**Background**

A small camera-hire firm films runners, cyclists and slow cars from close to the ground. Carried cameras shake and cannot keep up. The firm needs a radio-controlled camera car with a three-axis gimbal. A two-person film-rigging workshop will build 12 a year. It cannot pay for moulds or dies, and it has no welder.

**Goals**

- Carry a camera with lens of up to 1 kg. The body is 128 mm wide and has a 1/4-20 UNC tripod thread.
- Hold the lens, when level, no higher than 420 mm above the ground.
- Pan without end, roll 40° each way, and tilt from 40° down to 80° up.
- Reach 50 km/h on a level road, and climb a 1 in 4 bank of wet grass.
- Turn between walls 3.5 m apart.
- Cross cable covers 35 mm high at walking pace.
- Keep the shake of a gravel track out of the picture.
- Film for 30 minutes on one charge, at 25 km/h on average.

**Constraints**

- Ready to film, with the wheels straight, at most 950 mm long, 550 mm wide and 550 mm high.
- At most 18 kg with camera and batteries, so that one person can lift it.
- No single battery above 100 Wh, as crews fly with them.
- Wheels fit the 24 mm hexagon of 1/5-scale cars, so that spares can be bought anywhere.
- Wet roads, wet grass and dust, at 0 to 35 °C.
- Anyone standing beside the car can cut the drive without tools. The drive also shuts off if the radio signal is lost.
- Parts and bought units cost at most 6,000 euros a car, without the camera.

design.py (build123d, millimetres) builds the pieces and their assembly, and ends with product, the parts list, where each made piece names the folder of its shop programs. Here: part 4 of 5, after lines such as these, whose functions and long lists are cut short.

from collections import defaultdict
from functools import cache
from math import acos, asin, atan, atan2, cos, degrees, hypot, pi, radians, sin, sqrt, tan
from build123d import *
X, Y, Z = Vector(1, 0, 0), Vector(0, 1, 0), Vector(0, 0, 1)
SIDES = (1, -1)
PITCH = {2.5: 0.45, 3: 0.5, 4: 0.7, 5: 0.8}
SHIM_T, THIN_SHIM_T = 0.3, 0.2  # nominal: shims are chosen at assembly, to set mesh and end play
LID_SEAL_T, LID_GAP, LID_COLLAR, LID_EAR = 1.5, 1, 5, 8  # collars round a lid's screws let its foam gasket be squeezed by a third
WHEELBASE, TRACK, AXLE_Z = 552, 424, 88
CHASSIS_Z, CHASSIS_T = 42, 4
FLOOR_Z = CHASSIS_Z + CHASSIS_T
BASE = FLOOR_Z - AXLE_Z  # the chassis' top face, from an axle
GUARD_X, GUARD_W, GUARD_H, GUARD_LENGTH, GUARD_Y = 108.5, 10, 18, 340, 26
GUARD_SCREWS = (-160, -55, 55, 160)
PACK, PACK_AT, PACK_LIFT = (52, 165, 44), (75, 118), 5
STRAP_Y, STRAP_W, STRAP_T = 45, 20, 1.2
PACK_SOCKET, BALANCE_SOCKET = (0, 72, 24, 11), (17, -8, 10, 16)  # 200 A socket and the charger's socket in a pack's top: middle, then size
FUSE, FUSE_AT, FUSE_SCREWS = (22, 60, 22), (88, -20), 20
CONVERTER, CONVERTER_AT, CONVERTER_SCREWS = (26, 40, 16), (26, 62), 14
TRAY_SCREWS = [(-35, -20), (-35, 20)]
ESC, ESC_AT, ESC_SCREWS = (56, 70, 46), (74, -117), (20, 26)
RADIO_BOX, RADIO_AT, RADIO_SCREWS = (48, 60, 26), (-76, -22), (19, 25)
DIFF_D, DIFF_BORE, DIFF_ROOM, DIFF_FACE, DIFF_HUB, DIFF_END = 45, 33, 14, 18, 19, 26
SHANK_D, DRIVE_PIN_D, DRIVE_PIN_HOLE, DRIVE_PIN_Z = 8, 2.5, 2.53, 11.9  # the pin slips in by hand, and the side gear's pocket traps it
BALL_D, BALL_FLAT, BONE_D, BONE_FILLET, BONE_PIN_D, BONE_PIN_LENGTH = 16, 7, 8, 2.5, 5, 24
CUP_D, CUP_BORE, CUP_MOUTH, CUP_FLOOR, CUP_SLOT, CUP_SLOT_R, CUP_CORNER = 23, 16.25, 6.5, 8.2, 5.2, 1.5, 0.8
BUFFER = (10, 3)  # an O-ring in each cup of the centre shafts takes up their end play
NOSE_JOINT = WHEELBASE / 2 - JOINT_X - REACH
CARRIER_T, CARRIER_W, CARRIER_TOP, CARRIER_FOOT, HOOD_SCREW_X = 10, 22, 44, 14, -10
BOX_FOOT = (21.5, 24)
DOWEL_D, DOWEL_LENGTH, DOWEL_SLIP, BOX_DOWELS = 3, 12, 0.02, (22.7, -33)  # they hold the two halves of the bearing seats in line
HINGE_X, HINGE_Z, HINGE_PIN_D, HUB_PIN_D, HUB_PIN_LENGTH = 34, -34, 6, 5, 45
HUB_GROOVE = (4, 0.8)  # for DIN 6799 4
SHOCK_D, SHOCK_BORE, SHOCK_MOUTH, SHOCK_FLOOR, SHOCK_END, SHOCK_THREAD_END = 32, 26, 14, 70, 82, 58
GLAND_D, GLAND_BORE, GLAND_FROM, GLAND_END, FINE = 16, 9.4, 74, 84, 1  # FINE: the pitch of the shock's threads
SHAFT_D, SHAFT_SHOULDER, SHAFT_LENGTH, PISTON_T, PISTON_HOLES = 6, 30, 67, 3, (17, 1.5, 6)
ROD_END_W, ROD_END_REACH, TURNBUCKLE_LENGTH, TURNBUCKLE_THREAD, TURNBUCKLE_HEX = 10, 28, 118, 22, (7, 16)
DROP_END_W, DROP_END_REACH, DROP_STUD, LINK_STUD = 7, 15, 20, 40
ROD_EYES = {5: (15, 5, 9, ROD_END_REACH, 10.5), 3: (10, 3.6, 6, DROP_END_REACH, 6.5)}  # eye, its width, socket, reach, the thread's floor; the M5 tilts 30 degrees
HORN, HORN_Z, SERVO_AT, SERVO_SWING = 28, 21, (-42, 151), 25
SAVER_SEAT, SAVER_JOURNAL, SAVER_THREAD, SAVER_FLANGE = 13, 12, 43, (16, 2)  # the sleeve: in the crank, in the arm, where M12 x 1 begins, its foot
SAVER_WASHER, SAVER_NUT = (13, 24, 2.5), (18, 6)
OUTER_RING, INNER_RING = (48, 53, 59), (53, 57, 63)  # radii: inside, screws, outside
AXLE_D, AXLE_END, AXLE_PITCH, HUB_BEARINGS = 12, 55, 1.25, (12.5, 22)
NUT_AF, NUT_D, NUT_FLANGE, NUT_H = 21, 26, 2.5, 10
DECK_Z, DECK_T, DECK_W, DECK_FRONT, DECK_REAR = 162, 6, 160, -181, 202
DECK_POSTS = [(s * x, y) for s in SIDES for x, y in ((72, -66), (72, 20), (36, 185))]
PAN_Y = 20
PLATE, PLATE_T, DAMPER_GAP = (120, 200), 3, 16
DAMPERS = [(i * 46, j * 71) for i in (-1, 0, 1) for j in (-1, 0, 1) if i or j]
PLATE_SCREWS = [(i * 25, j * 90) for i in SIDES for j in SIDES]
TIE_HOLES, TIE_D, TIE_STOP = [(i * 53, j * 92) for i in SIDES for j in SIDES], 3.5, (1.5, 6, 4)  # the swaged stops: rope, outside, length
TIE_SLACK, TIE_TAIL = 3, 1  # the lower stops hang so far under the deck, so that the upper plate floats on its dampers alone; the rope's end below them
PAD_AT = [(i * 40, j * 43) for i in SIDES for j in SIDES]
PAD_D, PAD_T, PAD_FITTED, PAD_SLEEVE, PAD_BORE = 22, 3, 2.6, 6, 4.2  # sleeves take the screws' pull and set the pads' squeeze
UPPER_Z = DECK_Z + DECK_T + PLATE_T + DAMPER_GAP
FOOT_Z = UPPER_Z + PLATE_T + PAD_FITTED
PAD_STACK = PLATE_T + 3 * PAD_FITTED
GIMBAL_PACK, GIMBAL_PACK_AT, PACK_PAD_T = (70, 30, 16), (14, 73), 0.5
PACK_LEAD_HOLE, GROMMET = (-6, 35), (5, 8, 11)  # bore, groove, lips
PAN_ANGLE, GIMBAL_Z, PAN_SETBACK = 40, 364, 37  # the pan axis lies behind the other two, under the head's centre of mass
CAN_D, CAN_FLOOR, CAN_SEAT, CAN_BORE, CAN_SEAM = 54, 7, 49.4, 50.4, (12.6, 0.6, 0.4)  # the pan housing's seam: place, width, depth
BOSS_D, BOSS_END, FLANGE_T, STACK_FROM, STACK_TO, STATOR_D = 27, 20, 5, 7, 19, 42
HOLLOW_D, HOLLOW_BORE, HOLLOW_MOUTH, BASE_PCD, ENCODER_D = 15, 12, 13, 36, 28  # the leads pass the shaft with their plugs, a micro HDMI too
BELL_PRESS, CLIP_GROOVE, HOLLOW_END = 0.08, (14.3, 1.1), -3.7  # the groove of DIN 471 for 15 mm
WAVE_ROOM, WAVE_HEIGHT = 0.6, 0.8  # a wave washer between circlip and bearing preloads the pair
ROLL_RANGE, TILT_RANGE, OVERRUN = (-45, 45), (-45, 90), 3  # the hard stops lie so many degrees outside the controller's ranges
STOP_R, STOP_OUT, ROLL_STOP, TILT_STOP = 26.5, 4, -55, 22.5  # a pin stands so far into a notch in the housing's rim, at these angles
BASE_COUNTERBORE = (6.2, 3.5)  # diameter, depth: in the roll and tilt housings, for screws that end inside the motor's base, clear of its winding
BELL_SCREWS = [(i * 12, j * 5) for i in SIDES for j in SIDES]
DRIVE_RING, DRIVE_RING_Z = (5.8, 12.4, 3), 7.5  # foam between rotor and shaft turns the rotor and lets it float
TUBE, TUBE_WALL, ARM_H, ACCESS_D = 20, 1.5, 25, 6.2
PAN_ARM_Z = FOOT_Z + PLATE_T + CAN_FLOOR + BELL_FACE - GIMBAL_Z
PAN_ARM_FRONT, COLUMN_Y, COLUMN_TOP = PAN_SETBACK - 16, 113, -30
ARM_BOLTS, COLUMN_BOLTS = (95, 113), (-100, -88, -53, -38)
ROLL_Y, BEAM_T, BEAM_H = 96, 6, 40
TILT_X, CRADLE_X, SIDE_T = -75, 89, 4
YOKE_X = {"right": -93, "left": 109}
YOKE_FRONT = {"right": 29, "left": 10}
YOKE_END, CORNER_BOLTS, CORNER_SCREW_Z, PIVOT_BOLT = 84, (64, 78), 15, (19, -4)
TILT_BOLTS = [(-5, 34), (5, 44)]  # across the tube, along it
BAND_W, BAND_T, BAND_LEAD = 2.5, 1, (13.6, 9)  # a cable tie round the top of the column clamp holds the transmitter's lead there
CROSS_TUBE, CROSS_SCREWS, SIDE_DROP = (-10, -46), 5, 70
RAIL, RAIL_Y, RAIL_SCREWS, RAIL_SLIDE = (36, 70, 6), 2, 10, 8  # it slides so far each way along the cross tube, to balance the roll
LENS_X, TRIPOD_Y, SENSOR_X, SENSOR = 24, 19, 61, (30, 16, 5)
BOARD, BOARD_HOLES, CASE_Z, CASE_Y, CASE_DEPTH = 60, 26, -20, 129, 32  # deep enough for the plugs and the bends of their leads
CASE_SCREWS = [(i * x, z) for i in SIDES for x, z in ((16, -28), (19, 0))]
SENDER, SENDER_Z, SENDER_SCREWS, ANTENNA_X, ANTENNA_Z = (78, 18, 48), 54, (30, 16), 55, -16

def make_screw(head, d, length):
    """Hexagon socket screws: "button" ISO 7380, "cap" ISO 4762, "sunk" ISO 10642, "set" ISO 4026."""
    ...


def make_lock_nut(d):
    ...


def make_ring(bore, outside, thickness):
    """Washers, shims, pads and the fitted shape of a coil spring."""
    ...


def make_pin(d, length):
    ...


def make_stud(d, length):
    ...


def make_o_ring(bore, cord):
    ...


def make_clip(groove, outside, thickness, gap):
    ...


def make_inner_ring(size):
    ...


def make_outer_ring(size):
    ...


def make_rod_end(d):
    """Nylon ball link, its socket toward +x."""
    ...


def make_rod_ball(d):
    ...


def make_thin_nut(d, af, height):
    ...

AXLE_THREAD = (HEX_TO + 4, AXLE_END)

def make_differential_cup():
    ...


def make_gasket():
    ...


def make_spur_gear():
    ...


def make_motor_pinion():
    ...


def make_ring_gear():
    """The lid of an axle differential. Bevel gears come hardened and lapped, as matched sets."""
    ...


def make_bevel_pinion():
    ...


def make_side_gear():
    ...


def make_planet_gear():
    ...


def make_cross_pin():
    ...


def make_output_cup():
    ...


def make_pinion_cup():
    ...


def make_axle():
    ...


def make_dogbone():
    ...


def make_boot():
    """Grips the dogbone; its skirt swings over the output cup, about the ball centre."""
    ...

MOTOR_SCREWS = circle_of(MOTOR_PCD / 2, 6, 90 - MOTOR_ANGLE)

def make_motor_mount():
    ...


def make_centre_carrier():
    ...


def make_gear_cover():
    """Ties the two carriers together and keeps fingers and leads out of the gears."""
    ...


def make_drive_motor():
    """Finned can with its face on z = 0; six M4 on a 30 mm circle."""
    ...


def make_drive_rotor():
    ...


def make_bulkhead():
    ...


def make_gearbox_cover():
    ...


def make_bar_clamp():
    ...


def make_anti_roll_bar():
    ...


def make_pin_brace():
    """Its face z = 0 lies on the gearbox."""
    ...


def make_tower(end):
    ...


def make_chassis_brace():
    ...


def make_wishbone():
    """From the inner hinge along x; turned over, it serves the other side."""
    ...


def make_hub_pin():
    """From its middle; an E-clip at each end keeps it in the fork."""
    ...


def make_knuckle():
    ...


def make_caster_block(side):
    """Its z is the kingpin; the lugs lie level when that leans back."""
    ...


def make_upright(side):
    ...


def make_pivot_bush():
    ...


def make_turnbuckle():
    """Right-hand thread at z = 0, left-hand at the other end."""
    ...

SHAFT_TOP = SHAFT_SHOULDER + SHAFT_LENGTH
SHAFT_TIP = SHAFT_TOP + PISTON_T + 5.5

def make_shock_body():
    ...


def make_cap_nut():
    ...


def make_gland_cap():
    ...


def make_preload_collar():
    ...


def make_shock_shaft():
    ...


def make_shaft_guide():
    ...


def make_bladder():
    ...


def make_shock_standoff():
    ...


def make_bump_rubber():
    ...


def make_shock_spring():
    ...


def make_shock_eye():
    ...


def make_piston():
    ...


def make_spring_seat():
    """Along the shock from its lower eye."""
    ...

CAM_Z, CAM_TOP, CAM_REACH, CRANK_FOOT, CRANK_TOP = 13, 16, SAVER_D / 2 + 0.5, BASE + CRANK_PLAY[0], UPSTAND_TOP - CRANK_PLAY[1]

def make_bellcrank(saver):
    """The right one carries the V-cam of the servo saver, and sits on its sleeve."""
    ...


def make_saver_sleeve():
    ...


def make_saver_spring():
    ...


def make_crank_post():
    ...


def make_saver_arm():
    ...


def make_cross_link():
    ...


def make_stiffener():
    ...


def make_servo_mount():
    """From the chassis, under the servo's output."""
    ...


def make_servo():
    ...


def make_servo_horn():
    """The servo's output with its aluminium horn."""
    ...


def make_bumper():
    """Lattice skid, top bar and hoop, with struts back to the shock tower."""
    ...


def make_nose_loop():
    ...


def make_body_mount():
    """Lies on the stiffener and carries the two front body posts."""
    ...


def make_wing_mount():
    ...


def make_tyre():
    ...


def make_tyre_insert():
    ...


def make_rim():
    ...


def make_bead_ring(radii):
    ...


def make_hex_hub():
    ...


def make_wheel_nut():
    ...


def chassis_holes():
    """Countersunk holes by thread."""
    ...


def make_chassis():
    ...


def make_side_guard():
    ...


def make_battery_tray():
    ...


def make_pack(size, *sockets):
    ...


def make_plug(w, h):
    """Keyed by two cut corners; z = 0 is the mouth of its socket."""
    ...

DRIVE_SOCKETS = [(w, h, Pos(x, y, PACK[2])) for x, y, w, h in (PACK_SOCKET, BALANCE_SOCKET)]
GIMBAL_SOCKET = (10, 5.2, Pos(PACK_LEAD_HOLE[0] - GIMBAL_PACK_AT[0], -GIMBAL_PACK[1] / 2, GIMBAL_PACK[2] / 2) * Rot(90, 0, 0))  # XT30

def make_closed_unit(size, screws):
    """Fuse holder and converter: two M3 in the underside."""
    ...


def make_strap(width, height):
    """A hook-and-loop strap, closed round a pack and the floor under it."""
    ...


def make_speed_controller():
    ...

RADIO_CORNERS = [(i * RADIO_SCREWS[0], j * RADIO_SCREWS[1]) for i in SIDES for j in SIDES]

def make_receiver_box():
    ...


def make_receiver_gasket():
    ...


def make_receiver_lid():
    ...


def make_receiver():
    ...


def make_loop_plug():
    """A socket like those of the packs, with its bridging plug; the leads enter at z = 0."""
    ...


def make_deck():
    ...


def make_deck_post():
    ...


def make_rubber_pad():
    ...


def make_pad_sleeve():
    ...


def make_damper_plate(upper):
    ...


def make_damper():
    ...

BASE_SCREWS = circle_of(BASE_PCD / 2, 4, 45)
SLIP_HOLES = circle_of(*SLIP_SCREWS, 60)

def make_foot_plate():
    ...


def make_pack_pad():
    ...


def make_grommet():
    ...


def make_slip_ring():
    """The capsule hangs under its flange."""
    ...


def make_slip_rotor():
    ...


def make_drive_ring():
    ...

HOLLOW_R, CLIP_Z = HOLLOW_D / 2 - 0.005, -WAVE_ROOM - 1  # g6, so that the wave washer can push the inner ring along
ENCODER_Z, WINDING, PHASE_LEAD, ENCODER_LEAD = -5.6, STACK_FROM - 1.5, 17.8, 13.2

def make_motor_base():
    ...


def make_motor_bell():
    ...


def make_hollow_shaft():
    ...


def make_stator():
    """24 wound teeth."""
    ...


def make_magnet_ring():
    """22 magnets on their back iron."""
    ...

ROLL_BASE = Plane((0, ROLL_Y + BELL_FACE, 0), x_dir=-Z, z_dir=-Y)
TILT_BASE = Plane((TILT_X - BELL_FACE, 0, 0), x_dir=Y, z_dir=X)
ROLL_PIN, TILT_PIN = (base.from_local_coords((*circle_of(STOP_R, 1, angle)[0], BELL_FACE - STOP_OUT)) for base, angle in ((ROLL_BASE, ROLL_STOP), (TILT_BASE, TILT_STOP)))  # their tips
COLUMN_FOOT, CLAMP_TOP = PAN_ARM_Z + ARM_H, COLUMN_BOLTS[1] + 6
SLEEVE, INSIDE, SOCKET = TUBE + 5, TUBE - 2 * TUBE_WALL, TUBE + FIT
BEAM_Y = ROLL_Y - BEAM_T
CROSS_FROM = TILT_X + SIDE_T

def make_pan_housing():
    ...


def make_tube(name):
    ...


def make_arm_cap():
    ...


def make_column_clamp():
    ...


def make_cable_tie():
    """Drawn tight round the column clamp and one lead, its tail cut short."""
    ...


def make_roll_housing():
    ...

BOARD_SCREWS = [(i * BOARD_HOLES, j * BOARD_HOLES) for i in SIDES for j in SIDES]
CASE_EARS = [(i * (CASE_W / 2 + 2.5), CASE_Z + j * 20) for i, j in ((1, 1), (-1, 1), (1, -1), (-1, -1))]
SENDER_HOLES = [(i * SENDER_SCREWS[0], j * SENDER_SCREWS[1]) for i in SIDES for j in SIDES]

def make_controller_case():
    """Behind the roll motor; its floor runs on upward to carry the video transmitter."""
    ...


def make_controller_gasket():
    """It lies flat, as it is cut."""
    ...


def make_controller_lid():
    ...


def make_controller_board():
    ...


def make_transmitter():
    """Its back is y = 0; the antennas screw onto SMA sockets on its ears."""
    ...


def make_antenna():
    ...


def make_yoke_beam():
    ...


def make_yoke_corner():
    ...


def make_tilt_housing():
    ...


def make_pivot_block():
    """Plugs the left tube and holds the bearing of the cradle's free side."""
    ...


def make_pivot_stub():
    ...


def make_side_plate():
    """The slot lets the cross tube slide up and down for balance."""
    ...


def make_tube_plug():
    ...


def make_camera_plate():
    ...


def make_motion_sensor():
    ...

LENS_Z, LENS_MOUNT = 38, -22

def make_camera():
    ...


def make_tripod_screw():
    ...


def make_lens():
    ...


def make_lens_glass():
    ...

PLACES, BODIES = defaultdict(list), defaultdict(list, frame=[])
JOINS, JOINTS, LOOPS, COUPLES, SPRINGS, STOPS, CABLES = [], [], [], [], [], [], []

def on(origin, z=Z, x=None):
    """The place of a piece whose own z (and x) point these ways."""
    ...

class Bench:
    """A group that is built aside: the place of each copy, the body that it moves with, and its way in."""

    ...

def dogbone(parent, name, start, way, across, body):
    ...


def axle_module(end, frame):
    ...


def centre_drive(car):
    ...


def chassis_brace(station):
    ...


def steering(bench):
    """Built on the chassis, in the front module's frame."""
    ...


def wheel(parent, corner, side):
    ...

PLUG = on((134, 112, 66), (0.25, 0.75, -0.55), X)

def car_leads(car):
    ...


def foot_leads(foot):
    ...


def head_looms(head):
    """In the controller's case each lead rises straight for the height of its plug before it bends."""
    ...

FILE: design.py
def electrics(car):
    below = lambda centre, places: [(centre[0] + x, centre[1] + y, CHASSIS_Z) for x, y in places]
    car.put("Speed controller", Pos(*ESC_AT, FLOOR_Z), X, 80)
    car.screws("Sunk screw M3x10", below(ESC_AT, [(i * ESC_SCREWS[0], j * ESC_SCREWS[1]) for i in SIDES for j in SIDES]), -Z)
    box = car.put("Receiver box", Pos(*RADIO_AT, FLOOR_Z), Z)
    car.screws("Sunk forming screw M3x12", below(RADIO_AT, [RADIO_CORNERS[0], RADIO_CORNERS[3]]), -Z)
    car.put("Receiver", Pos(*RADIO_AT, FLOOR_Z + 2), Z, joins=[(box, "glue")])  # with double-sided tape
    lid = FLOOR_Z + RADIO_BOX[2] + LID_GAP
    car.put("Receiver gasket", Pos(*RADIO_AT, lid - (LID_GAP + LID_SEAL_T) / 2), Z)
    car.put("Receiver lid", Pos(*RADIO_AT, lid), Z)
    car.screws("Forming screw M3x12", [(RADIO_AT[0] + x, RADIO_AT[1] + y, lid + 2.5) for x, y in RADIO_CORNERS], Z)
    for piece, centre, screws in (("Main fuse", FUSE_AT, FUSE_SCREWS), ("Video converter", CONVERTER_AT, CONVERTER_SCREWS)):
        car.put(piece, Pos(*centre, FLOOR_Z), Z, 60)
        car.screws("Sunk screw M3x10", below(centre, [(0, s * screws) for s in SIDES]), -Z)
    trays = {}
    for s in SIDES:
        bay = Pos(s * PACK_AT[0], PACK_AT[1], FLOOR_Z) * Rot(0, 0, 90 - 90 * s)
        trays[s] = car.put("Battery tray", bay, Z)
        car.screws("Sunk forming screw M3x12", below((s * PACK_AT[0], PACK_AT[1]), [(s * x, y) for x, y in TRAY_SCREWS]), -Z)
        car.put("Side guard", Pos(s * GUARD_X, GUARD_Y, FLOOR_Z) * Rot(0, 0, 90 - 90 * s), s * X)
        car.screws("Sunk forming screw M3x12", below((s * GUARD_X, GUARD_Y), [(0, y) for y in GUARD_SCREWS]), -Z)
    return trays


def packs(car, trays):
    """Last in and first out: from the side, under the deck."""
    for s, tray in trays.items():
        bay = Pos(s * PACK_AT[0], PACK_AT[1], FLOOR_Z + PACK_LIFT)
        pack = car.put("Drive pack", bay, [Z * 16, X * s * 66, Z * 130])
        for j in SIDES:
            car.put("Pack strap", bay * Pos(0, j * STRAP_Y, -2.5), joins=[(tray, "tie")], in_place="wound")  # closed by its hooks and loops
        car.put("Pack plug", bay * DRIVE_SOCKETS[0][2], [Z * 12, X * s * 66], joins=[(pack, "press")])  # held by its sprung contacts
    car.put("Loop plug", PLUG, X)
    car_leads(car)


def isolator(car):
    top = DECK_Z + DECK_T
    car.screws("Deck post", [(x, y, FLOOR_Z) for x, y in DECK_POSTS], Z)
    car.screws("Sunk screw M4x12", [(x, y, CHASSIS_Z) for x, y in DECK_POSTS], -Z)
    car.put("Deck", Pos(0, 0, DECK_Z), Z, 60)
    car.screws("Button screw M4x16", [(x, y, top) for x, y in DECK_POSTS], Z)
    lower = car.put("Lower damper plate", Pos(0, PAN_Y, top), Z)
    car.screws("Button screw M4x8", [(x, PAN_Y + y, top + PLATE_T) for x, y in PLATE_SCREWS], Z)
    dampers = car.screws("Damper", [(x, PAN_Y + y, UPPER_Z - DAMPER_GAP / 2) for x, y in DAMPERS], Z)
    upper = car.put("Upper damper plate", Pos(0, PAN_Y, UPPER_Z), Z)
    JOINS.extend([damper, plate, "snap"] for damper in dampers for plate in (lower, upper))  # their lips are pulled through the holes by hand
    for x, y in TIE_HOLES:  # slack safety ties of wire rope, with a swaged stop at each end
        car.put("Rope stop", on((x, PAN_Y + y, DECK_Z - TIE_SLACK), -Z), [-Z * 2, Y * y / 4, X * x * 2])
        car.put("Rope stop", Pos(x, PAN_Y + y, UPPER_Z + PLATE_T), Z)
        car.cable(TIE_STOP[0], "stainless steel", *[(x, PAN_Y + y, z) for z in (DECK_Z - TIE_SLACK - TIE_STOP[2] - TIE_TAIL, UPPER_Z + PLATE_T + TIE_STOP[2])])


def gimbal_motor(parent, name, base, turn, housing, fixed, moving):
    """A motor in its housing, its foot at base in the parent's frame; turn clocks the bell."""
    bench = parent.beside(f"{name} motor", base, fixed)
    foot = bench.put("Motor base")
    bearings = [bench.bearing("6802", Pos(0, 0, z), way, moving, fixed) for z, way in ((0, -Z), (BOSS_END - 5, Z))]
    stator = bench.put("Gimbal stator", Pos(0, 0, STACK_FROM), Z, joins=[(foot, "glue")])
    rotor = bench.beside("rotor", Rot(0, 0, turn), moving)
    bell = rotor.put("Motor bell")
    shaft = rotor.put("Hollow shaft", Location(), -Z, joins=[(bell, "press")])
    magnets = rotor.put("Magnet ring", Pos(0, 0, STACK_FROM), -Z, joins=[(bell, "glue")])
    bench.take(rotor, Z)
    JOINS.extend([outer, foot, "glue"] for _, outer in bearings)  # retaining compound
    bench.put("Wave washer", Pos(0, 0, -WAVE_HEIGHT), -Z, body=moving)
    bench.put("Shaft circlip", Pos(0, 0, CLIP_Z), -Z, body=moving, joins=[(shaft, "snap")])
    bench.put("Encoder magnet", Pos(0, 0, HOLLOW_END), -Z, body=moving, joins=[(shaft, "glue")])
    parent.put("Encoder", base * Pos(0, 0, ENCODER_Z), Plane(base).z_dir, joins=[(housing, "glue")])
    parent.take(bench, Plane(base).z_dir)
    return [stator, magnets]


def gimbal(car):
    """Gives the stator and rotor of each axis."""
    foot = car.beside("gimbal", Pos(0, PAN_Y, FOOT_Z))
    head = Bench("gimbal head", Pos(0, PAN_Y, GIMBAL_Z) * Rot(0, 0, PAN_ANGLE) * Pos(0, -PAN_SETBACK, 0), "column")
    base, motors = Pos(0, 0, PLATE_T + CAN_FLOOR), {}
    motors["pan"] = gimbal_motor(foot, "pan", base, PAN_ANGLE + 90, foot.put("Pan housing", base), "frame", "column")
    ring = foot.put("Drive ring", Pos(0, 0, DRIVE_RING_Z), -Z, body="column", joins=[("Hollow shaft-1", "press")])
    plate = foot.put("Foot plate", Location(), -Z)
    foot.screws("Button screw M3x14", [(x, y, 0) for x, y in BASE_SCREWS], -Z)
    JOINS.append([foot.unit([("Slip ring", "frame"), ("Slip ring rotor", "column")], Location(), -Z)[1], ring, "press"])
    foot.screws("Button screw M2.5x5", [(x, y, -2) for x, y in SLIP_HOLES], -Z)
    foot.put("Grommet", Pos(*PACK_LEAD_HOLE, 0), Z, joins=[(plate, "snap")])
    foot.put("Pack pad", Pos(*GIMBAL_PACK_AT, PLATE_T), Z, joins=[(plate, "glue")])
    pack = foot.put("Gimbal pack", Pos(*GIMBAL_PACK_AT, PLATE_T + PACK_PAD_T), Z)
    foot.put("Gimbal plug", Pos(*GIMBAL_PACK_AT, PLATE_T + PACK_PAD_T) * GIMBAL_SOCKET[2], [-Y * 9, Z * 30], joins=[(pack, "press")])  # held by its sprung contacts
    foot.put("Gimbal strap", Pos(*GIMBAL_PACK_AT, 0) * Rot(0, 0, 90), joins=[(plate, "tie"), (pack, "tie")], in_place="wound")  # closed by its hooks and loops
    corners, seat, squeeze = lambda z: [(u, PAN_Y + v, z) for u, v in PAD_AT], UPPER_Z + PLATE_T, (PAD_T - PAD_FITTED) / 2
    car.screws("Rubber pad", corners(seat - squeeze), Z)
    car.take(foot, Z)
    for k in range(2):
        car.screws("Rubber pad", corners(FOOT_Z + PLATE_T + k * PAD_FITTED - squeeze), Z, travel=20)
    car.screws("Pad sleeve", corners(seat), Z, travel=20)
    car.screws("Clamp washer", corners(seat + PAD_STACK), Z, travel=20)
    for (u, v), place in zip(PAD_AT, corners(UPPER_Z)):
        car.put("Lock nut M4", on(place, -Z), [-Z, X * u])
    car.screws("Cap screw M4x22", corners(seat + PAD_STACK + 1.5), Z)

    head.steps = car.steps
    middle, across = PAN_ARM_Z + ARM_H / 2, lambda places: [(SLEEVE / 2, y, z) for y, z in places]
    arm = head.put("Pan arm", on((0, PAN_ARM_FRONT, middle), Y, -X), Z)
    head.screws("Button screw M3x6", [(y, PAN_SETBACK + x, PAN_ARM_Z + TUBE_WALL) for x, y in BELL_SCREWS], Z)
    head.put("Arm cap", on((0, PAN_ARM_FRONT, middle), Y, -X), -Y, joins=[(arm, "glue")])
    # Each tube is bedded in its socket with epoxy, which fills the play; the bolts hold it true while that sets
    clamp = head.put("Column clamp", Location(), Y, 60, joins=[(arm, "glue")])
    column = head.put("Column", Pos(0, COLUMN_Y, COLUMN_FOOT), Z, 60, joins=[(clamp, "glue")])
    head.bolts("Button screw M3x30", across([(y, middle) for y in ARM_BOLTS] + [(COLUMN_Y, z) for z in COLUMN_BOLTS[:2]]), X, SLEEVE)

    roll = head.beside("roll unit")
    roll_housing = roll.put("Roll housing", joins=[(column, "glue")])
    motors["camera roll"] = gimbal_motor(roll, "roll", ROLL_BASE.location, 90, roll_housing, "column", "yoke")
    roll.screws("Button screw M3x8", [ROLL_BASE.from_local_coords((x, y, BASE_COUNTERBORE[1] - CAN_FLOOR)) for x, y in BASE_SCREWS], Y)
    head.take(roll, Z)
    head.bolts("Button screw M3x30", across([(COLUMN_Y, z) for z in COLUMN_BOLTS[2:]]), X, SLEEVE)
    case = head.put("Controller case", Location(), Y)
    head.screws("Forming screw M3x8", [(x, CASE_Y + 2, z) for x, z in CASE_SCREWS], Y)
    head.put("Controller board", on((0, CASE_Y + 8, CASE_Z), Y, -X), Y)
    head.screws("Forming screw M3x8", [(x, CASE_Y + 9.6, CASE_Z + z) for x, z in BOARD_SCREWS], Y)
    lid = CASE_Y + CASE_DEPTH + LID_GAP
    head.put("Controller gasket", on((0, lid + (LID_SEAL_T - LID_GAP) / 2, 0), -Y, X), Y)
    head.put("Controller lid", Pos(0, lid, 0), Y)
    head.screws("Forming screw M3x8", [(x, lid + 2, z) for x, z in CASE_EARS], Y)
    head.put("Cable tie", Pos(0, COLUMN_Y, CLAMP_TOP - BAND_W), joins=[(clamp, "tie")], in_place="wound")
    head.put("Video transmitter", Pos(0, CASE_Y, SENDER_Z), Z, 70)
    head.screws("Button screw M3x8", [(x, CASE_Y + 3, SENDER_Z + z) for x, z in SENDER_HOLES], Y)
    head.put("Receiver", on((0, CASE_Y + 3, SENDER_Z), Y, -X), Y, joins=[(case, "glue")])  # with double-sided tape
    for s, turn in ((-1, 0), (1, 80)):
        head.put("Antenna", Pos(s * ANTENNA_X, CASE_Y - SENDER[1] / 2, SENDER_Z + ANTENNA_Z) * Rot(0, 0, turn), Z)

    head.body = "yoke"
    beam = head.beside("beam")
    plate = beam.put("Yoke beam", on((0, ROLL_Y, 0), -Y, X))
    roll_pin = beam.put("Roll stop pin", on(ROLL_PIN, -Y), Y, joins=[(plate, "press")])
    head.take(beam, -Y)
    head.screws("Button screw M3x10", [(x, BEAM_Y, z) for x, z in BELL_SCREWS], -Y)
    arms, tubes = {}, {}
    for name, x in YOKE_X.items():
        side = arms[name] = head.beside(f"{name} arm")
        tubes[name] = side.put(f"Yoke tube {name}", on((x, YOKE_FRONT[name], 0), Y, -X))
        side.put("Yoke corner", Pos(x, 0, 0), Y, joins=[(tubes[name], "glue")])
        side.bolts("Button screw M3x30", [(x, y, SLEEVE / 2) for y in CORNER_BOLTS], Z, SLEEVE)
    tilt = head.beside("tilt unit")
    tilt_housing = tilt.put("Tilt housing", joins=[(tubes["right"], "glue")])
    motors["tilt"] = gimbal_motor(tilt, "tilt", TILT_BASE.location, 0, tilt_housing, "yoke", "cradle")
    tilt.screws("Button screw M3x8", [TILT_BASE.from_local_coords((x, y, BASE_COUNTERBORE[1] - CAN_FLOOR)) for x, y in BASE_SCREWS], -X)
    arms["right"].take(tilt, -Y)
    arms["right"].bolts("Cap screw M3x50", [(YOKE_X["right"] + u, y, SLEEVE / 2) for u, y in TILT_BOLTS], Z, SLEEVE)
    x = YOKE_X["left"]
    pivot = arms["left"].put("Pivot block", Pos(x, 0, 0), -Y)
    arms["left"].bolts("Button screw M3x25", [(x - TUBE / 2, *PIVOT_BOLT)], -X, TUBE)
    JOINS.append([arms["left"].bearing("688", on((x - TUBE / 2 - 1, 0, 0), X), -X, "cradle", "yoke")[1], pivot, "press"])

    def fit_arm(name, way):
        head.take(arms[name], way)
        head.screws("Forming screw M3x14", [(YOKE_X[name], ROLL_Y, s * CORNER_SCREW_Z) for s in SIDES], Y, "yoke")

    fit_arm("right", -Y)
    head.body, (y, z) = "cradle", CROSS_TUBE
    driven = head.beside("driven plate")
    plate = driven.put("Side plate", on((TILT_X, 0, 0), X, Y))
    tilt_pin = driven.put("Tilt stop pin", on(TILT_PIN, X), -X, joins=[(plate, "press")])
    head.take(driven, X, 40)
    head.screws("Button screw M3x8", [(CROSS_FROM, u, v) for u, v in BELL_SCREWS], X)
    cradle = head.beside("cradle")
    tube = cradle.put("Cross tube", on((CROSS_FROM, y, z), X, Y))
    for end, way in ((CROSS_FROM, X), (CRADLE_X, -X)):
        cradle.put("Tube plug", on((end, y, z), way, Y), -way, joins=[(tube, "glue")])
    rail_top = z + TUBE / 2 + RAIL[2]
    cradle.put("Camera plate", Pos(LENS_X, RAIL_Y, z + TUBE / 2), Z)
    cradle.screws("Button screw M3x6", [(LENS_X + s * RAIL_SCREWS, y, z + TUBE / 2 - TUBE_WALL) for s in SIDES], -Z)
    cradle.put("Motion sensor", on((SENSOR_X, y, z - TUBE / 2), -Z, X), -Z, joins=[(tube, "glue")])  # with double-sided tape
    cradle.put("Side plate", on((CRADLE_X, 0, 0), X, Y), X)
    cradle.screws("Forming screw M3x14", [(CRADLE_X + SIDE_T, y, z + s * CROSS_SCREWS) for s in SIDES], X)
    cradle.put("Pivot stub", on((CRADLE_X + SIDE_T, 0, 0), X, Y), X)
    cradle.screws("Button screw M3x8", [(CRADLE_X, u, v) for u, v in BELL_SCREWS], -X)
    head.take(cradle, -Y, 100)
    head.screws("Forming screw M3x14", [(TILT_X, y, z + s * CROSS_SCREWS) for s in SIDES], -X)
    fit_arm("left", X)
    camera = head.beside("camera", Pos(LENS_X, TRIPOD_Y, rail_top))
    mount = on((0, LENS_MOUNT, LENS_Z), -Y)
    camera.step([camera.copy("Camera", Location()), camera.copy("Lens", mount), camera.copy("Lens glass", mount)])
    head.take(camera, Z, 120)
    head.screws("Tripod screw", [(LENS_X, TRIPOD_Y, z + TUBE / 2)], -Z, travel=20)

    head.joint("pan", "hinge", "frame", "column", (0, PAN_SETBACK, PAN_ARM_Z - 15), Z)
    head.joint("camera roll", "hinge", "column", "yoke", (0, ROLL_Y + 15, 0), -Y, range=ROLL_RANGE)
    head.joint("tilt", "hinge", "yoke", "cradle", (TILT_X - 15, 0, 0), -X, range=TILT_RANGE)
    for axis, (low, high), pair in (("camera roll", ROLL_RANGE, [roll_pin, roll_housing]), ("tilt", TILT_RANGE, [tilt_pin, tilt_housing])):
        STOPS.extend({"joint": axis, "at": at, "between": pair} for at in (low - OVERRUN, high + OVERRUN))
    foot_leads(foot)
    head_looms(head.beside("looms", body="column"))
    return head, motors


def build_car():
    car, holes = Bench("car"), chassis_holes()
    frames = {"front": Pos(0, -WHEELBASE / 2, AXLE_Z), "rear": Pos(0, WHEELBASE / 2, AXLE_Z) * Rot(0, 0, 180)}
    car.put("Chassis", Pos(0, 0, CHASSIS_Z))
    centre, stations = centre_drive(car), {}
    for end, frame in frames.items():
        station = stations[end] = Bench(f"{end} end", frame)
        station.steps = car.steps
        shaft, *_ = dogbone(station, "centre shaft", (0, NOSE_JOINT, 0), Y, X, "centre drive")
        module = axle_module(end, frame)
        if end == "rear":
            car.take(centre, [Y * 25, Z * 150])
            car.screws("Sunk screw M4x12", [(s * CARRIER_FOOT, -DIFF_HUB - CARRIER_T / 2, CHASSIS_Z) for s in SIDES], -Z)
            car.screws("Sunk forming screw M4x16", [(s * CARRIER_FOOT, DIFF_HUB + CARRIER_T / 2, CHASSIS_Z) for s in SIDES], -Z)
            station.take(shaft, -Y)
        station.take(module, [-Y * 25, Z * 150])
        station.screws("Sunk forming screw M4x16", [(i * BOX_FOOT[0], j * BOX_FOOT[1], BASE - CHASSIS_T) for i in SIDES for j in SIDES], -Z)
        if end == "front":
            station.take(shaft, Y)
    chassis_brace(stations["rear"])
    steering(stations["front"])
    trays = electrics(car)
    wheels = [wheel(station, f"{end} {'left' if (s > 0) == (end == 'front') else 'right'}", s) for end, station in stations.items() for s in SIDES]
    isolator(car)
    head, motors = gimbal(car)
    packs(car, trays)
    return car, wheels, head, motors


def copies(name, piece):
    return [place * piece for place in PLACES[name]]


# ---------------------------------------------------------------- materials and bought units
NYLON, ALUMINIUM, PROFILE, ACETAL = "PA12", "aluminium 6061-T6", "aluminium 6063-T6", "acetal (POM)"
TOUGH, GEAR_STEEL, SHAFT_STEEL, STAINLESS = "alloy steel 42CrMo4", "case-hardening steel 16MnCr5", "hardened shaft steel", "stainless steel 303"
BLACK, GREY, ORANGE, BLACKENED = "black plastic", "#8a8f96 plastic", "#e2501a plastic", "blackened steel"
RED, DARK, BRIGHT = "#a5122c anodised aluminium", "#202226 anodised aluminium", "aluminium"
DRIVE_MOTOR = "brushless motor 57 x 114, 800 rpm/V, 29.6 V 160 A"
SERVO = "waterproof steering servo 1/5 scale, 6 V, 30 kg cm, with aluminium horn"
FRAMELESS = "frameless outer-rotor gimbal motor 47 x 12, 24 slots, 22 poles, 22 V 1.4 A, 16 ohm, 0.35 N m/A, with a 10k thermistor in its winding"
SLIP_RING = "capsule slip ring 12.5 mm, 18 ways of 2 A"
BALL_LINK = "high-angle ball link rod end M5 with 4 mm pivot ball"
LEFT_LINK = "high-angle ball link rod end M5 left-hand with 4 mm pivot ball"
SMALL_LINK = "ball link rod end M3 with 3 mm pivot ball"
CAMERA = "mirrorless camera with 28 mm lens and its own battery"


def thread(male, d, pitch, start, end):
    return {"male": male, "d": d, "pitch": pitch, "from": [0, 0, start], "to": [0, 0, end]}


def tapped(d, start, end):
    return {"male": False, "d": d, "pitch": PITCH[d], "from": start, "to": end}


def link_thread(d):
    *_, reach, floor = ROD_EYES[d]
    return tapped(d, (reach, 0, 0), (floor, 0, 0))


def made(folder, material, finish, *threads, **words):
    return {"folder": folder, "material": material, "finish": finish, **({"threads": threads} if threads else {}), **words}


def bought(name, finish, material, grams, *threads, **words):
    return {"bought": name, "finish": finish, "material": material, "grams": grams, **({"threads": threads} if threads else {}), **words}


def forming(head, d, length):
    """Socket screws that form their own thread in nylon."""
    sunk = head == "sunk"
    return bought(f"thread-forming socket screw M{d}x{length}, {'countersunk' if sunk else 'button'} head", BLACKENED, "steel", round(make_screw(head, d, length).volume * 0.00785, 1),
                  thread(True, d, -PITCH[d], -0.62 * d * sunk, -length))


if __name__ == "__main__":
    car, wheels, head, motors = build_car()
    assembly = Compound(children=[
        *copies("Bulkhead", make_bulkhead()),  # Bulkhead
        *copies("Gearbox cover", make_gearbox_cover()),  # Gearbox cover
        *copies("Wishbone", make_wishbone()),  # Wishbone
        *copies("Knuckle", make_knuckle()),  # Knuckle
        *copies("Bumper", make_bumper()),  # Bumper
        *copies("Nose loop", make_nose_loop()),  # Nose loop
        *copies("Wing mount", make_wing_mount()),  # Wing mount
        *copies("Body mount", make_body_mount()),  # Body mount
        *copies("Chassis brace", make_chassis_brace()),  # Chassis brace
        *copies("Centre carrier", make_centre_carrier()),  # Centre carrier
        *copies("Gear cover", make_gear_cover()),  # Gear cover
        *copies("Shock eye", make_shock_eye()),  # Shock eye
        *copies("Spring seat", make_spring_seat()),  # Spring seat
        *copies("Saver arm", make_saver_arm()),  # Saver arm
        *copies("Servo mount", make_servo_mount()),  # Servo mount
        *copies("Rim", make_rim()),  # Rim
        *copies("Side guard", make_side_guard()),  # Side guard
        *copies("Battery tray", make_battery_tray()),  # Battery tray
        *copies("Receiver box", make_receiver_box()),  # Receiver box
        *copies("Receiver lid", make_receiver_lid()),  # Receiver lid
        *copies("Pan housing", make_pan_housing()),  # Pan housing
        *copies("Roll housing", make_roll_housing()),  # Roll housing
        *copies("Tilt housing", make_tilt_housing()),  # Tilt housing
        *copies("Column clamp", make_column_clamp()),  # Column clamp
        *copies("Controller case", make_controller_case()),  # Controller case
        *copies("Controller lid", make_controller_lid()),  # Controller lid
        *copies("Tube plug", make_tube_plug()),  # Tube plug
        *copies("Bar clamp", make_bar_clamp()),  # Bar clamp
        *copies("Caster block left", make_caster_block(1)),  # Caster block left
        *copies("Caster block right", make_caster_block(-1)),  # Caster block right
        *copies("Upright left", make_upright(-1)),  # Upright left
        *copies("Upright right", make_upright(1)),  # Upright right
        *copies("Bellcrank", make_bellcrank(False)),  # Bellcrank
        *copies("Saver crank", make_bellcrank(True)),  # Saver crank
        *copies("Outer bead ring", make_bead_ring(OUTER_RING)),  # Outer bead ring
        *copies("Inner bead ring", make_bead_ring(INNER_RING)),  # Inner bead ring
        *copies("Arm cap", make_arm_cap()),  # Arm cap
        *copies("Yoke corner", make_yoke_corner()),  # Yoke corner
        *copies("Pivot block", make_pivot_block()),  # Pivot block
        *copies("Chassis", make_chassis()),  # Chassis
        *copies("Deck", make_deck()),  # Deck
        *copies("Stiffener", make_stiffener()),  # Stiffener
        *copies("Tower front", make_tower("front")),  # Tower front
        *copies("Tower rear", make_tower("rear")),  # Tower rear
        *copies("Pin brace", make_pin_brace()),  # Pin brace
        *copies("Cross link", make_cross_link()),  # Cross link
        *copies("Lower damper plate", make_damper_plate(False)),  # Lower damper plate
        *copies("Upper damper plate", make_damper_plate(True)),  # Upper damper plate
        *copies("Foot plate", make_foot_plate()),  # Foot plate
        *copies("Yoke beam", make_yoke_beam()),  # Yoke beam
        *copies("Side plate", make_side_plate()),  # Side plate
        *copies("Motor mount", make_motor_mount()),  # Motor mount
        *copies("Pad sleeve", make_pad_sleeve()),  # Pad sleeve
        *copies("Hollow shaft", make_hollow_shaft()),  # Hollow shaft
        *copies("Camera plate", make_camera_plate()),  # Camera plate
        *copies("Deck post", make_deck_post()),  # Deck post
        *copies("Shock standoff", make_shock_standoff()),  # Shock standoff
        *copies("Motor base", make_motor_base()),  # Motor base
        *copies("Motor bell", make_motor_bell()),  # Motor bell
        *copies("Pivot stub", make_pivot_stub()),  # Pivot stub
        *copies("Hex hub", make_hex_hub()),  # Hex hub
        *copies("Differential cup", make_differential_cup()),  # Differential cup
        *copies("Wheel nut", make_wheel_nut()),  # Wheel nut
        *copies("Shock body", make_shock_body()),  # Shock body
        *copies("Cap nut", make_cap_nut()),  # Cap nut
        *copies("Gland cap", make_gland_cap()),  # Gland cap
        *copies("Preload collar", make_preload_collar()),  # Preload collar
        *copies("Pan arm", make_tube("pan")),  # Pan arm
        *copies("Column", make_tube("column")),  # Column
        *copies("Yoke tube right", make_tube("right")),  # Yoke tube right
        *copies("Yoke tube left", make_tube("left")),  # Yoke tube left
        *copies("Cross tube", make_tube("cross")),  # Cross tube
        *copies("Output cup", make_output_cup()),  # Output cup
        *copies("Pinion cup", make_pinion_cup()),  # Pinion cup
        *copies("Dogbone", make_dogbone()),  # Dogbone
        *copies("Hub pin", make_hub_pin()),  # Hub pin
        *copies("Cross pin", make_cross_pin()),  # Cross pin
        *copies("Axle", make_axle()),  # Axle
        *copies("Spur gear", make_spur_gear()),  # Spur gear
        *copies("Motor pinion", make_motor_pinion()),  # Motor pinion
        *copies("Turnbuckle", make_turnbuckle()),  # Turnbuckle
        *copies("Shock shaft", make_shock_shaft()),  # Shock shaft
        *copies("Pivot bush", make_pivot_bush()),  # Pivot bush
        *copies("Crank post", make_crank_post()),  # Crank post
        *copies("Piston", make_piston()),  # Piston
        *copies("Shaft guide", make_shaft_guide()),  # Shaft guide
        *copies("Saver sleeve", make_saver_sleeve()),  # Saver sleeve
        *copies("Shock spring", make_shock_spring()),  # Shock spring
        *copies("Saver spring", make_saver_spring()),  # Saver spring
        *copies("Anti-roll bar", make_anti_roll_bar()),  # Anti-roll bar
        *copies("Tyre", make_tyre()),  # Tyre
        *copies("Tyre insert", make_tyre_insert()),  # Tyre insert
        *copies("Boot", make_boot()),  # Boot
        *copies("Bladder", make_bladder()),  # Bladder
        *copies("Damper", make_damper()),  # Damper
        *copies("Gasket", make_gasket()),  # Gasket
        *copies("Rubber pad", make_rubber_pad()),  # Rubber pad
        *copies("Bump rubber", make_bump_rubber()),  # Bump rubber
        *copies("Pack pad", make_pack_pad()),  # Pack pad
        *copies("Receiver gasket", make_receiver_gasket()),  # Receiver gasket
        *copies("Controller gasket", make_controller_gasket()),  # Controller gasket
        *copies("Drive ring", make_drive_ring()),  # Drive ring
        *copies("Controller board", make_controller_board()),  # Controller board
        *copies("Ring gear", make_ring_gear()),  # Ring gear
        *copies("Bevel pinion", make_bevel_pinion()),  # Bevel pinion
        *copies("Side gear", make_side_gear()),  # Side gear
        *copies("Planet gear", make_planet_gear()),  # Planet gear
        *copies("Drive motor", make_drive_motor()),  # Drive motor
        *copies("Drive rotor", make_drive_rotor()),  # Drive rotor
        *copies("Speed controller", make_speed_controller()),  # Speed controller
        *copies("Servo", make_servo()),  # Servo
        *copies("Servo horn", make_servo_horn()),  # Servo horn
        *copies("Drive pack", make_pack(PACK, *DRIVE_SOCKETS)),  # Drive pack
        *copies("Gimbal pack", make_pack(GIMBAL_PACK, GIMBAL_SOCKET)),  # Gimbal pack
        *copies("Pack strap", make_strap(PACK[0], PACK[2] + 2.5)),  # Pack strap
        *copies("Gimbal strap", make_strap(GIMBAL_PACK[1], GIMBAL_PACK[2] + PLATE_T + PACK_PAD_T)),  # Gimbal strap
        *copies("Grommet", make_grommet()),  # Grommet
        *copies("Cable tie", make_cable_tie()),  # Cable tie
        *copies("Rope stop", make_ring(*TIE_STOP)),  # Rope stop
        *copies("Pack plug", make_plug(*PACK_SOCKET[2:])),  # Pack plug
        *copies("Gimbal plug", make_plug(*GIMBAL_SOCKET[:2])),  # Gimbal plug
        *copies("Main fuse", make_closed_unit(FUSE, FUSE_SCREWS)),  # Main fuse
        *copies("Video converter", make_closed_unit(CONVERTER, CONVERTER_SCREWS)),  # Video converter
        *copies("Mesh shim", make_ring(CUP_D + 1, 27.8, SHIM_T)),  # Mesh shim
        *copies("Pinion shim", make_ring(10.1, 16, THIN_SHIM_T)),  # Pinion shim
        *copies("Hub shim", make_ring(12.1, 18, THIN_SHIM_T)),  # Hub shim
        *copies("Drive pin", make_pin(DRIVE_PIN_D, 12)),  # Drive pin
        *copies("Dogbone pin", make_pin(BONE_PIN_D, BONE_PIN_LENGTH)),  # Dogbone pin
        *copies("Hinge pin", make_pin(HINGE_PIN_D, 85)),  # Hinge pin
        *copies("Loop plug", make_loop_plug()),  # Loop plug
        *copies("Receiver", make_receiver()),  # Receiver
        *copies("Ball link", make_rod_end(5)),  # Ball link
        *copies("Pivot ball", make_rod_ball(5)),  # Pivot ball
        *copies("Ball link left-hand", make_rod_end(5)),  # Ball link left-hand
        *copies("Pivot ball left-hand", make_rod_ball(5)),  # Pivot ball left-hand
        *copies("Drop link end", make_rod_end(3)),  # Drop link end
        *copies("Drop link ball", make_rod_ball(3)),  # Drop link ball
        *copies("Gimbal stator", make_stator()),  # Gimbal stator
        *copies("Magnet ring", make_magnet_ring()),  # Magnet ring
        *copies("Encoder", make_ring(HOLLOW_MOUTH, ENCODER_D, 1.4)),  # Encoder
        *copies("Encoder magnet", make_ring(HOLLOW_D + 0.05, 20, 2)),  # Encoder magnet
        *copies("Shaft circlip", make_clip(CLIP_GROOVE[0], 18.7, 1, 2)),  # Shaft circlip
        *copies("Wave washer", make_ring(HOLLOW_D + 0.2, 19, WAVE_HEIGHT)),  # Wave washer
        *copies("Slip ring", make_slip_ring()),  # Slip ring
        *copies("Slip ring rotor", make_slip_rotor()),  # Slip ring rotor
        *copies("Motion sensor", make_motion_sensor()),  # Motion sensor
        *copies("Video transmitter", make_transmitter()),  # Video transmitter
        *copies("Antenna", make_antenna()),  # Antenna
        *copies("Camera", make_camera()),  # Camera
        *copies("Lens", make_lens()),  # Lens
        *copies("Lens glass", make_lens_glass()),  # Lens glass
        *copies("Tripod screw", make_tripod_screw()),  # Tripod screw
        *copies("Thrust shim", make_ring(8.1, 18, 0.5)),  # Thrust shim
        *copies("Clamp washer", make_ring(4.3, 24, 1.5)),  # Clamp washer
        *copies("Bearing 6902 inner", make_inner_ring("6902")),  # Bearing 6902 inner
        *copies("Bearing 6902 outer", make_outer_ring("6902")),  # Bearing 6902 outer
        *copies("Bearing 6901 inner", make_inner_ring("6901")),  # Bearing 6901 inner
        *copies("Bearing 6901 outer", make_outer_ring("6901")),  # Bearing 6901 outer
        *copies("Bearing 6900 inner", make_inner_ring("6900")),  # Bearing 6900 inner
        *copies("Bearing 6900 outer", make_outer_ring("6900")),  # Bearing 6900 outer
        *copies("Bearing 6802 inner", make_inner_ring("6802")),  # Bearing 6802 inner
        *copies("Bearing 6802 outer", make_outer_ring("6802")),  # Bearing 6802 outer
        *copies("Bearing 688 inner", make_inner_ring("688")),  # Bearing 688 inner
        *copies("Bearing 688 outer", make_outer_ring("688")),  # Bearing 688 outer
        *copies("Output seal", make_o_ring(SHANK_D, 1.5)),  # Output seal
        *copies("Cup buffer", make_o_ring(*BUFFER)),  # Cup buffer
        *copies("Shaft seal", make_o_ring(SHAFT_D, 2)),  # Shaft seal
        *copies("Pinion pin", make_pin(3, 18)),  # Pinion pin
        *copies("Hex pin", make_pin(4, 22)),  # Hex pin
        *copies("Gearbox dowel", make_pin(DOWEL_D, DOWEL_LENGTH)),  # Gearbox dowel
        *copies("Roll stop pin", make_pin(DOWEL_D, BEAM_T + STOP_OUT)),  # Roll stop pin

        *copies("Tilt stop pin", make_pin(DOWEL_D, SIDE_T + STOP_OUT)),  # Tilt stop pin
        *copies("Hub clip", make_clip(HUB_GROOVE[0], 9, 0.7, 3.3)),  # Hub clip
        *copies("Link stud", make_stud(5, LINK_STUD)),  # Link stud
        *copies("Drop link stud", make_stud(3, DROP_STUD)),  # Drop link stud
        *copies("Saver washer", make_ring(*SAVER_WASHER)),  # Saver washer
        *copies("Saver nut", make_thin_nut(SAVER_JOURNAL, *SAVER_NUT)),  # Saver nut
        *copies("Washer M4", make_ring(4.3, 9, 0.8)),  # Washer M4
        *copies("Washer M5", make_ring(5.3, 10, 1)),  # Washer M5
        *copies("Lock nut M3", make_lock_nut(3)),  # Lock nut M3
        *copies("Lock nut M4", make_lock_nut(4)),  # Lock nut M4
        *copies("Lock nut M5", make_lock_nut(5)),  # Lock nut M5
        *copies("Button screw M2.5x5", make_screw("button", 2.5, 5)),  # Button screw M2.5x5
        *copies("Button screw M3x6", make_screw("button", 3, 6)),  # Button screw M3x6
        *copies("Button screw M3x8", make_screw("button", 3, 8)),  # Button screw M3x8
        *copies("Button screw M3x10", make_screw("button", 3, 10)),  # Button screw M3x10
        *copies("Button screw M3x14", make_screw("button", 3, 14)),  # Button screw M3x14
        *copies("Button screw M3x25", make_screw("button", 3, 25)),  # Button screw M3x25
        *copies("Button screw M3x30", make_screw("button", 3, 30)),  # Button screw M3x30
        *copies("Cap screw M3x50", make_screw("cap", 3, 50)),  # Cap screw M3x50
        *copies("Button screw M4x8", make_screw("button", 4, 8)),  # Button screw M4x8
        *copies("Button screw M4x12", make_screw("button", 4, 12)),  # Button screw M4x12
        *copies("Button screw M4x16", make_screw("button", 4, 16)),  # Button screw M4x16
        *copies("Button screw M4x30", make_screw("button", 4, 30)),  # Button screw M4x30
        *copies("Cap screw M4x12", make_screw("cap", 4, 12)),  # Cap screw M4x12
        *copies("Cap screw M4x22", make_screw("cap", 4, 22)),  # Cap screw M4x22
        *copies("Cap screw M5x45", make_screw("cap", 5, 45)),  # Cap screw M5x45
        *copies("Forming screw M2.5x8", make_screw("button", 2.5, 8)),  # Forming screw M2.5x8
        *copies("Forming screw M3x8", make_screw("button", 3, 8)),  # Forming screw M3x8
        *copies("Forming screw M3x12", make_screw("button", 3, 12)),  # Forming screw M3x12
        *copies("Forming screw M3x14", make_screw("button", 3, 14)),  # Forming screw M3x14
        *copies("Forming screw M3x25", make_screw("button", 3, 25)),  # Forming screw M3x25
        *copies("Forming screw M4x14", make_screw("button", 4, 14)),  # Forming screw M4x14
        *copies("Forming screw M4x16", make_screw("button", 4, 16)),  # Forming screw M4x16
        *copies("Forming screw M4x18", make_screw("button", 4, 18)),  # Forming screw M4x18
        *copies("Forming screw M4x20", make_screw("button", 4, 20)),  # Forming screw M4x20
        *copies("Forming screw M4x25", make_screw("button", 4, 25)),  # Forming screw M4x25
        *copies("Set screw M4x5", make_screw("set", 4, 5)),  # Set screw M4x5
        *copies("Sunk forming screw M3x12", make_screw("sunk", 3, 12)),  # Sunk forming screw M3x12
        *copies("Sunk forming screw M4x16", make_screw("sunk", 4, 16)),  # Sunk forming screw M4x16
        *copies("Sunk forming screw M4x20", make_screw("sunk", 4, 20)),  # Sunk forming screw M4x20
        *copies("Sunk screw M3x10", make_screw("sunk", 3, 10)),  # Sunk screw M3x10
        *copies("Sunk screw M3x12", make_screw("sunk", 3, 12)),  # Sunk screw M3x12
        *copies("Sunk screw M4x12", make_screw("sunk", 4, 12)),  # Sunk screw M4x12
    ])

    pieces = {
        "Bulkhead": made("bulkhead", NYLON, BLACK),
        "Gearbox cover": made("gearbox_cover", NYLON, BLACK),
        "Wishbone": made("wishbone", NYLON, BLACK),
        "Knuckle": made("knuckle", NYLON, BLACK),
        "Bumper": made("bumper", NYLON, BLACK),
        "Nose loop": made("nose_loop", NYLON, BLACK),
        "Wing mount": made("wing_mount", NYLON, BLACK),
        "Body mount": made("body_mount", NYLON, BLACK),
        "Chassis brace": made("chassis_brace", NYLON, BLACK),
        "Centre carrier": made("centre_carrier", NYLON, BLACK),
        "Gear cover": made("gear_cover", NYLON, BLACK),
        "Shock eye": made("shock_eye", NYLON, BLACK),
        "Spring seat": made("spring_seat", NYLON, BLACK),
        "Saver arm": made("saver_arm", NYLON, BLACK),
        "Servo mount": made("servo_mount", NYLON, BLACK),
        "Rim": made("rim", NYLON, BLACK),
        "Side guard": made("side_guard", NYLON, BLACK),
        "Battery tray": made("battery_tray", NYLON, BLACK),
        "Receiver box": made("receiver_box", NYLON, BLACK),
        "Receiver lid": made("receiver_lid", NYLON, BLACK),
        "Pan housing": made("pan_housing", NYLON, BLACK),
        "Roll housing": made("roll_housing", NYLON, BLACK),
        "Tilt housing": made("tilt_housing", NYLON, BLACK),
        "Column clamp": made("column_clamp", NYLON, BLACK),
        "Controller case": made("controller_case", NYLON, BLACK),
        "Controller lid": made("controller_lid", NYLON, BLACK),
        "Tube plug": made("tube_plug", NYLON, BLACK),
        "Bar clamp": made("bar_clamp", NYLON, BLACK),
        "Caster block left": made("caster_block_left", NYLON, BLACK),
        "Caster block right": made("caster_block_right", NYLON, BLACK),
        "Upright left": made("upright_left", NYLON, BLACK),
        "Upright right": made("upright_right", NYLON, BLACK),
        "Bellcrank": made("bellcrank", NYLON, BLACK),
        "Saver crank": made("saver_crank", NYLON, BLACK),
        "Outer bead ring": made("outer_bead_ring", NYLON, GREY),
        "Inner bead ring": made("inner_bead_ring", NYLON, GREY),
        "Arm cap": made("arm_cap", NYLON, ORANGE),
        "Yoke corner": made("yoke_corner", NYLON, ORANGE),
        "Pivot block": made("pivot_block", NYLON, ORANGE),
        "Chassis": made("chassis", ALUMINIUM, DARK),
        "Deck": made("deck", ALUMINIUM, BRIGHT),
        "Stiffener": made("stiffener", ALUMINIUM, DARK),
        "Tower front": made("tower_front", ALUMINIUM, DARK),
        "Tower rear": made("tower_rear", ALUMINIUM, DARK),
        "Pin brace": made("pin_brace", ALUMINIUM, RED),
        "Cross link": made("cross_link", ALUMINIUM, DARK),
        "Lower damper plate": made("lower_damper_plate", ALUMINIUM, DARK),
        "Upper damper plate": made("upper_damper_plate", ALUMINIUM, DARK),
        "Foot plate": made("foot_plate", ALUMINIUM, DARK),
        "Yoke beam": made("yoke_beam", ALUMINIUM, DARK),
        "Side plate": made("side_plate", ALUMINIUM, DARK),
        "Motor mount": made("motor_mount", ALUMINIUM, DARK),
        "Pad sleeve": made("pad_sleeve", ALUMINIUM, DARK),
        "Hollow shaft": made("hollow_shaft", STAINLESS, "stainless steel"),
        "Camera plate": made("camera_plate", ALUMINIUM, BRIGHT),
        "Deck post": made("deck_post", ALUMINIUM, DARK),
        "Shock standoff": made("shock_standoff", ALUMINIUM, DARK),
        "Motor base": made("motor_base", ALUMINIUM, DARK),
        "Motor bell": made("motor_bell", ALUMINIUM, DARK),
        "Pivot stub": made("pivot_stub", ALUMINIUM, DARK),
        "Hex hub": made("hex_hub", ALUMINIUM, RED),
        "Differential cup": made("differential_cup", ALUMINIUM, DARK),
        "Wheel nut": made("wheel_nut", ALUMINIUM, RED, thread(False, AXLE_D, AXLE_PITCH, 0, NUT_H)),
        "Shock body": made("shock_body", ALUMINIUM, RED, thread(True, SHOCK_D, FINE, SHOCK_MOUTH, SHOCK_THREAD_END), thread(True, GLAND_D, FINE, GLAND_FROM + 1.5, SHOCK_END)),
        "Cap nut": made("cap_nut", ALUMINIUM, RED, thread(False, SHOCK_D, FINE, SHOCK_MOUTH, 28)),
        "Gland cap": made("gland_cap", ALUMINIUM, RED, thread(False, GLAND_D, FINE, GLAND_FROM + 2, SHOCK_END - 2)),
        "Preload collar": made("preload_collar", ALUMINIUM, RED, thread(False, SHOCK_D, FINE, -6, 2)),
        "Pan arm": made("pan_arm", PROFILE, DARK),
        "Column": made("column", PROFILE, DARK),
        "Yoke tube right": made("yoke_tube_right", PROFILE, DARK),
        "Yoke tube left": made("yoke_tube_left", PROFILE, DARK),
        "Cross tube": made("cross_tube", PROFILE, DARK),
        "Output cup": made("output_cup", TOUGH, BLACKENED),
        "Pinion cup": made("pinion_cup", TOUGH, BLACKENED),
        "Dogbone": made("dogbone", TOUGH, BLACKENED),
        "Hub pin": made("hub_pin", TOUGH, BLACKENED),
        "Cross pin": made("cross_pin", SHAFT_STEEL, "steel"),
        "Axle": made("axle", TOUGH, BLACKENED, thread(True, AXLE_D, AXLE_PITCH, *AXLE_THREAD)),
        "Spur gear": made("spur_gear", GEAR_STEEL, BLACKENED),
        "Motor pinion": made("motor_pinion", GEAR_STEEL, BLACKENED),
        "Turnbuckle": made("turnbuckle", STAINLESS, "stainless steel", thread(True, 5, PITCH[5], 0, TURNBUCKLE_THREAD), thread(True, 5, PITCH[5], TURNBUCKLE_LENGTH - TURNBUCKLE_THREAD, TURNBUCKLE_LENGTH)),  # the second thread is left-handed
        "Shock shaft": made("shock_shaft", STAINLESS, "stainless steel", thread(True, 5, PITCH[5], 16, ROD_END_REACH), thread(True, 4, PITCH[4], SHAFT_TOP + 2.5, SHAFT_TIP)),
        "Pivot bush": made("pivot_bush", STAINLESS, "stainless steel"),
        "Crank post": made("crank_post", STAINLESS, "stainless steel"),
        "Piston": made("piston", ACETAL, "white plastic"),
        "Shaft guide": made("shaft_guide", ACETAL, "white plastic"),
        "Saver sleeve": made("saver_sleeve", ACETAL, BLACK, thread(True, SAVER_JOURNAL, FINE, SAVER_THREAD, CRANK_TOP)),
        "Shock spring": made("shock_spring", "spring steel", "black paint"),
        "Saver spring": made("saver_spring", "spring steel", BLACKENED),
        "Anti-roll bar": made("anti_roll_bar", "spring steel", BLACKENED, flexible=True),
        "Tyre": bought("off-road tyre 176 x 70 for 1/5 scale bead-lock rims", "black rubber", "rubber NR", 208),
        "Tyre insert": bought("closed-cell foam insert for 1/5 scale tyres 176 x 70", "grey foam", "foam", 31),
        "Boot": bought("drive shaft boot for 1/5 scale cars, 8 mm shaft, 23 mm cup", "black rubber", "rubber NBR", 6.5),
        "Bladder": bought("shock bladder for a 26 mm bore", "black rubber", "rubber NBR", 1.2),
        "Damper": bought("gimbal damper ball 17 mm for 9 mm holes in 3 mm plates", "#3f7fc0 plastic", "silicone", 2.9),
        "Gasket": made("gasket", "rubber NBR", "black rubber"),
        "Rubber pad": made("rubber_pad", "rubber EPDM", "black rubber"),
        "Bump rubber": made("bump_rubber", "rubber NBR", "black rubber"),
        "Pack pad": made("pack_pad", "rubber NBR", "black rubber"),
        "Receiver gasket": made("receiver_gasket", "foam", "black foam"),
        "Controller gasket": made("controller_gasket", "foam", "black foam"),
        "Drive ring": made("drive_ring", "foam", "black foam"),
        "Controller board": made("controller_board", "FR4", "green plastic"),
        "Ring gear": bought("bevel ring gear, module 1.75, 40 teeth, case-hardened", BLACKENED, "steel", 200),
        "Bevel pinion": bought("bevel pinion with shaft, module 1.75, 12 teeth, case-hardened", BLACKENED, "steel", 48),
        "Side gear": bought("bevel gear, module 1.5, 16 teeth, case-hardened", "steel", "steel", 13),
        "Planet gear": bought("bevel gear, module 1.5, 10 teeth, case-hardened", "steel", "steel", 6),
        "Drive motor": bought(DRIVE_MOTOR, DARK, "aluminium", 830, *[tapped(4, (x, y, 0), (x, y, -9)) for x, y in MOTOR_SCREWS]),
        "Drive rotor": bought(DRIVE_MOTOR, "steel", "steel", 420),
        "Speed controller": bought("waterproof brushless speed controller 8S 160 A with 6 V 8 A output, fan, drag brake, and low-voltage and heat cut-off", "#2a55a8 plastic", "ABS", 340, *[tapped(3, (i * ESC_SCREWS[0], j * ESC_SCREWS[1], 0), (i * ESC_SCREWS[0], j * ESC_SCREWS[1], 8)) for i in SIDES for j in SIDES]),
        "Servo": bought(SERVO, BLACK, "ABS", 185),
        "Servo horn": bought(SERVO, RED, "aluminium", 15, tapped(4, (-HORN, 0, HORN_Z - BASE), (-HORN, 0, HORN_Z - BASE - 6))),
        "Drive pack": bought("hard-case lithium-polymer battery 14.8 V 5 Ah 50C with 6.5 mm bullet and balance sockets", "#6d7480 plastic", "ABS", 650),
        "Gimbal pack": bought("hard-case lithium-polymer battery 22.2 V 0.35 Ah with protection, thermistor and XT30 socket", BLACK, "ABS", 70),
        "Pack strap": bought("hook-and-loop strap 20 x 250", "black fabric", "fabric", 5),
        "Gimbal strap": bought("hook-and-loop strap 20 x 150", "black fabric", "fabric", 3),
        "Grommet": bought("rubber grommet for an 8 mm hole in 3 mm sheet", "black rubber", "rubber", 0.4),
        "Cable tie": bought("cable tie 2.5 x 140", "#b9b03a plastic", "PA6", 0.4, flexible=True),
        "Rope stop": bought("swage stop for 1.5 mm wire rope", BRIGHT, "aluminium", 0.3),
        "Pack plug": bought("polarised plug with two 6.5 mm bullet contacts, 200 A", "#c9a227 plastic", "PA6", 11),
        "Gimbal plug": bought("XT30 plug, 15 A", "#c9a227 plastic", "PA6", 1.5),
        "Main fuse": bought("MIDI fuse 150 A 58 V, slow, in a covered holder", BLACK, "PA6", 45, *[tapped(3, (0, s * FUSE_SCREWS, 0), (0, s * FUSE_SCREWS, 8)) for s in SIDES]),
        "Video converter": bought("potted step-down converter, 36 V at most to 12 V 1 A, with 2 A input fuse and low-voltage cut-off at 26.4 V", BLACK, "aluminium", 30,
                                  *[tapped(3, (0, s * CONVERTER_SCREWS, 0), (0, s * CONVERTER_SCREWS, 8)) for s in SIDES]),
        "Mesh shim": bought("bearing shim washer 24 x 27.8 x 0.3", "steel", "steel", 0.4),
        "Pinion shim": bought("shim washer DIN 988 10 x 16 x 0.2", "steel", "steel", 0.2),
        "Hub shim": bought("shim washer DIN 988 12 x 18 x 0.2", "steel", "steel", 0.2),
        "Drive pin": bought("hardened dowel pin ISO 8734 2.5 x 12", "steel", "hardened steel", 0.5),
        "Dogbone pin": bought("hardened dowel pin ISO 8734 5 x 24", "steel", "hardened steel", 3.7),
        "Hinge pin": bought("hardened and ground shaft 6 h6, cut to 85", "steel", "hardened steel", 19),
        "Loop plug": bought("polarised connector with two 6.5 mm bullet contacts and anti-spark loop key, 200 A", "#c9a227 plastic", "PA6", 22),
        "Receiver": bought("waterproof 2.4 GHz radio receiver 6 V with failsafe", BLACK, "ABS", 12),
        "Ball link": bought(BALL_LINK, BLACK, "PA6", 2, link_thread(5)),  # the rod forms this thread in the nylon, which locks it
        "Pivot ball": bought(BALL_LINK, "steel", "steel", 3),
        "Ball link left-hand": bought(LEFT_LINK, BLACK, "PA6", 2, link_thread(5)),  # its thread is left-handed
        "Pivot ball left-hand": bought(LEFT_LINK, "steel", "steel", 3),
        "Drop link end": bought(SMALL_LINK, BLACK, "PA6", 0.4, link_thread(3)),
        "Drop link ball": bought(SMALL_LINK, "steel", "steel", 1),
        "Gimbal stator": bought(FRAMELESS, "copper", "steel", 68),
        "Magnet ring": bought(FRAMELESS, "steel", "steel", 24),
        "Encoder": bought("varnished off-axis magnetic encoder board 3.3 V, 14 bit", "green plastic", "FR4", 2),
        "Encoder magnet": bought("ring magnet 20 x 15 x 2, magnetised across", "steel", "steel", 2),
        "Shaft circlip": bought("circlip DIN 471 15 x 1", BLACKENED, "spring steel", 0.7, flexible=True),
        "Wave washer": bought("wave spring washer 15 x 19, 60 N at 0.6 high", "steel", "spring steel", 0.2, flexible=True),
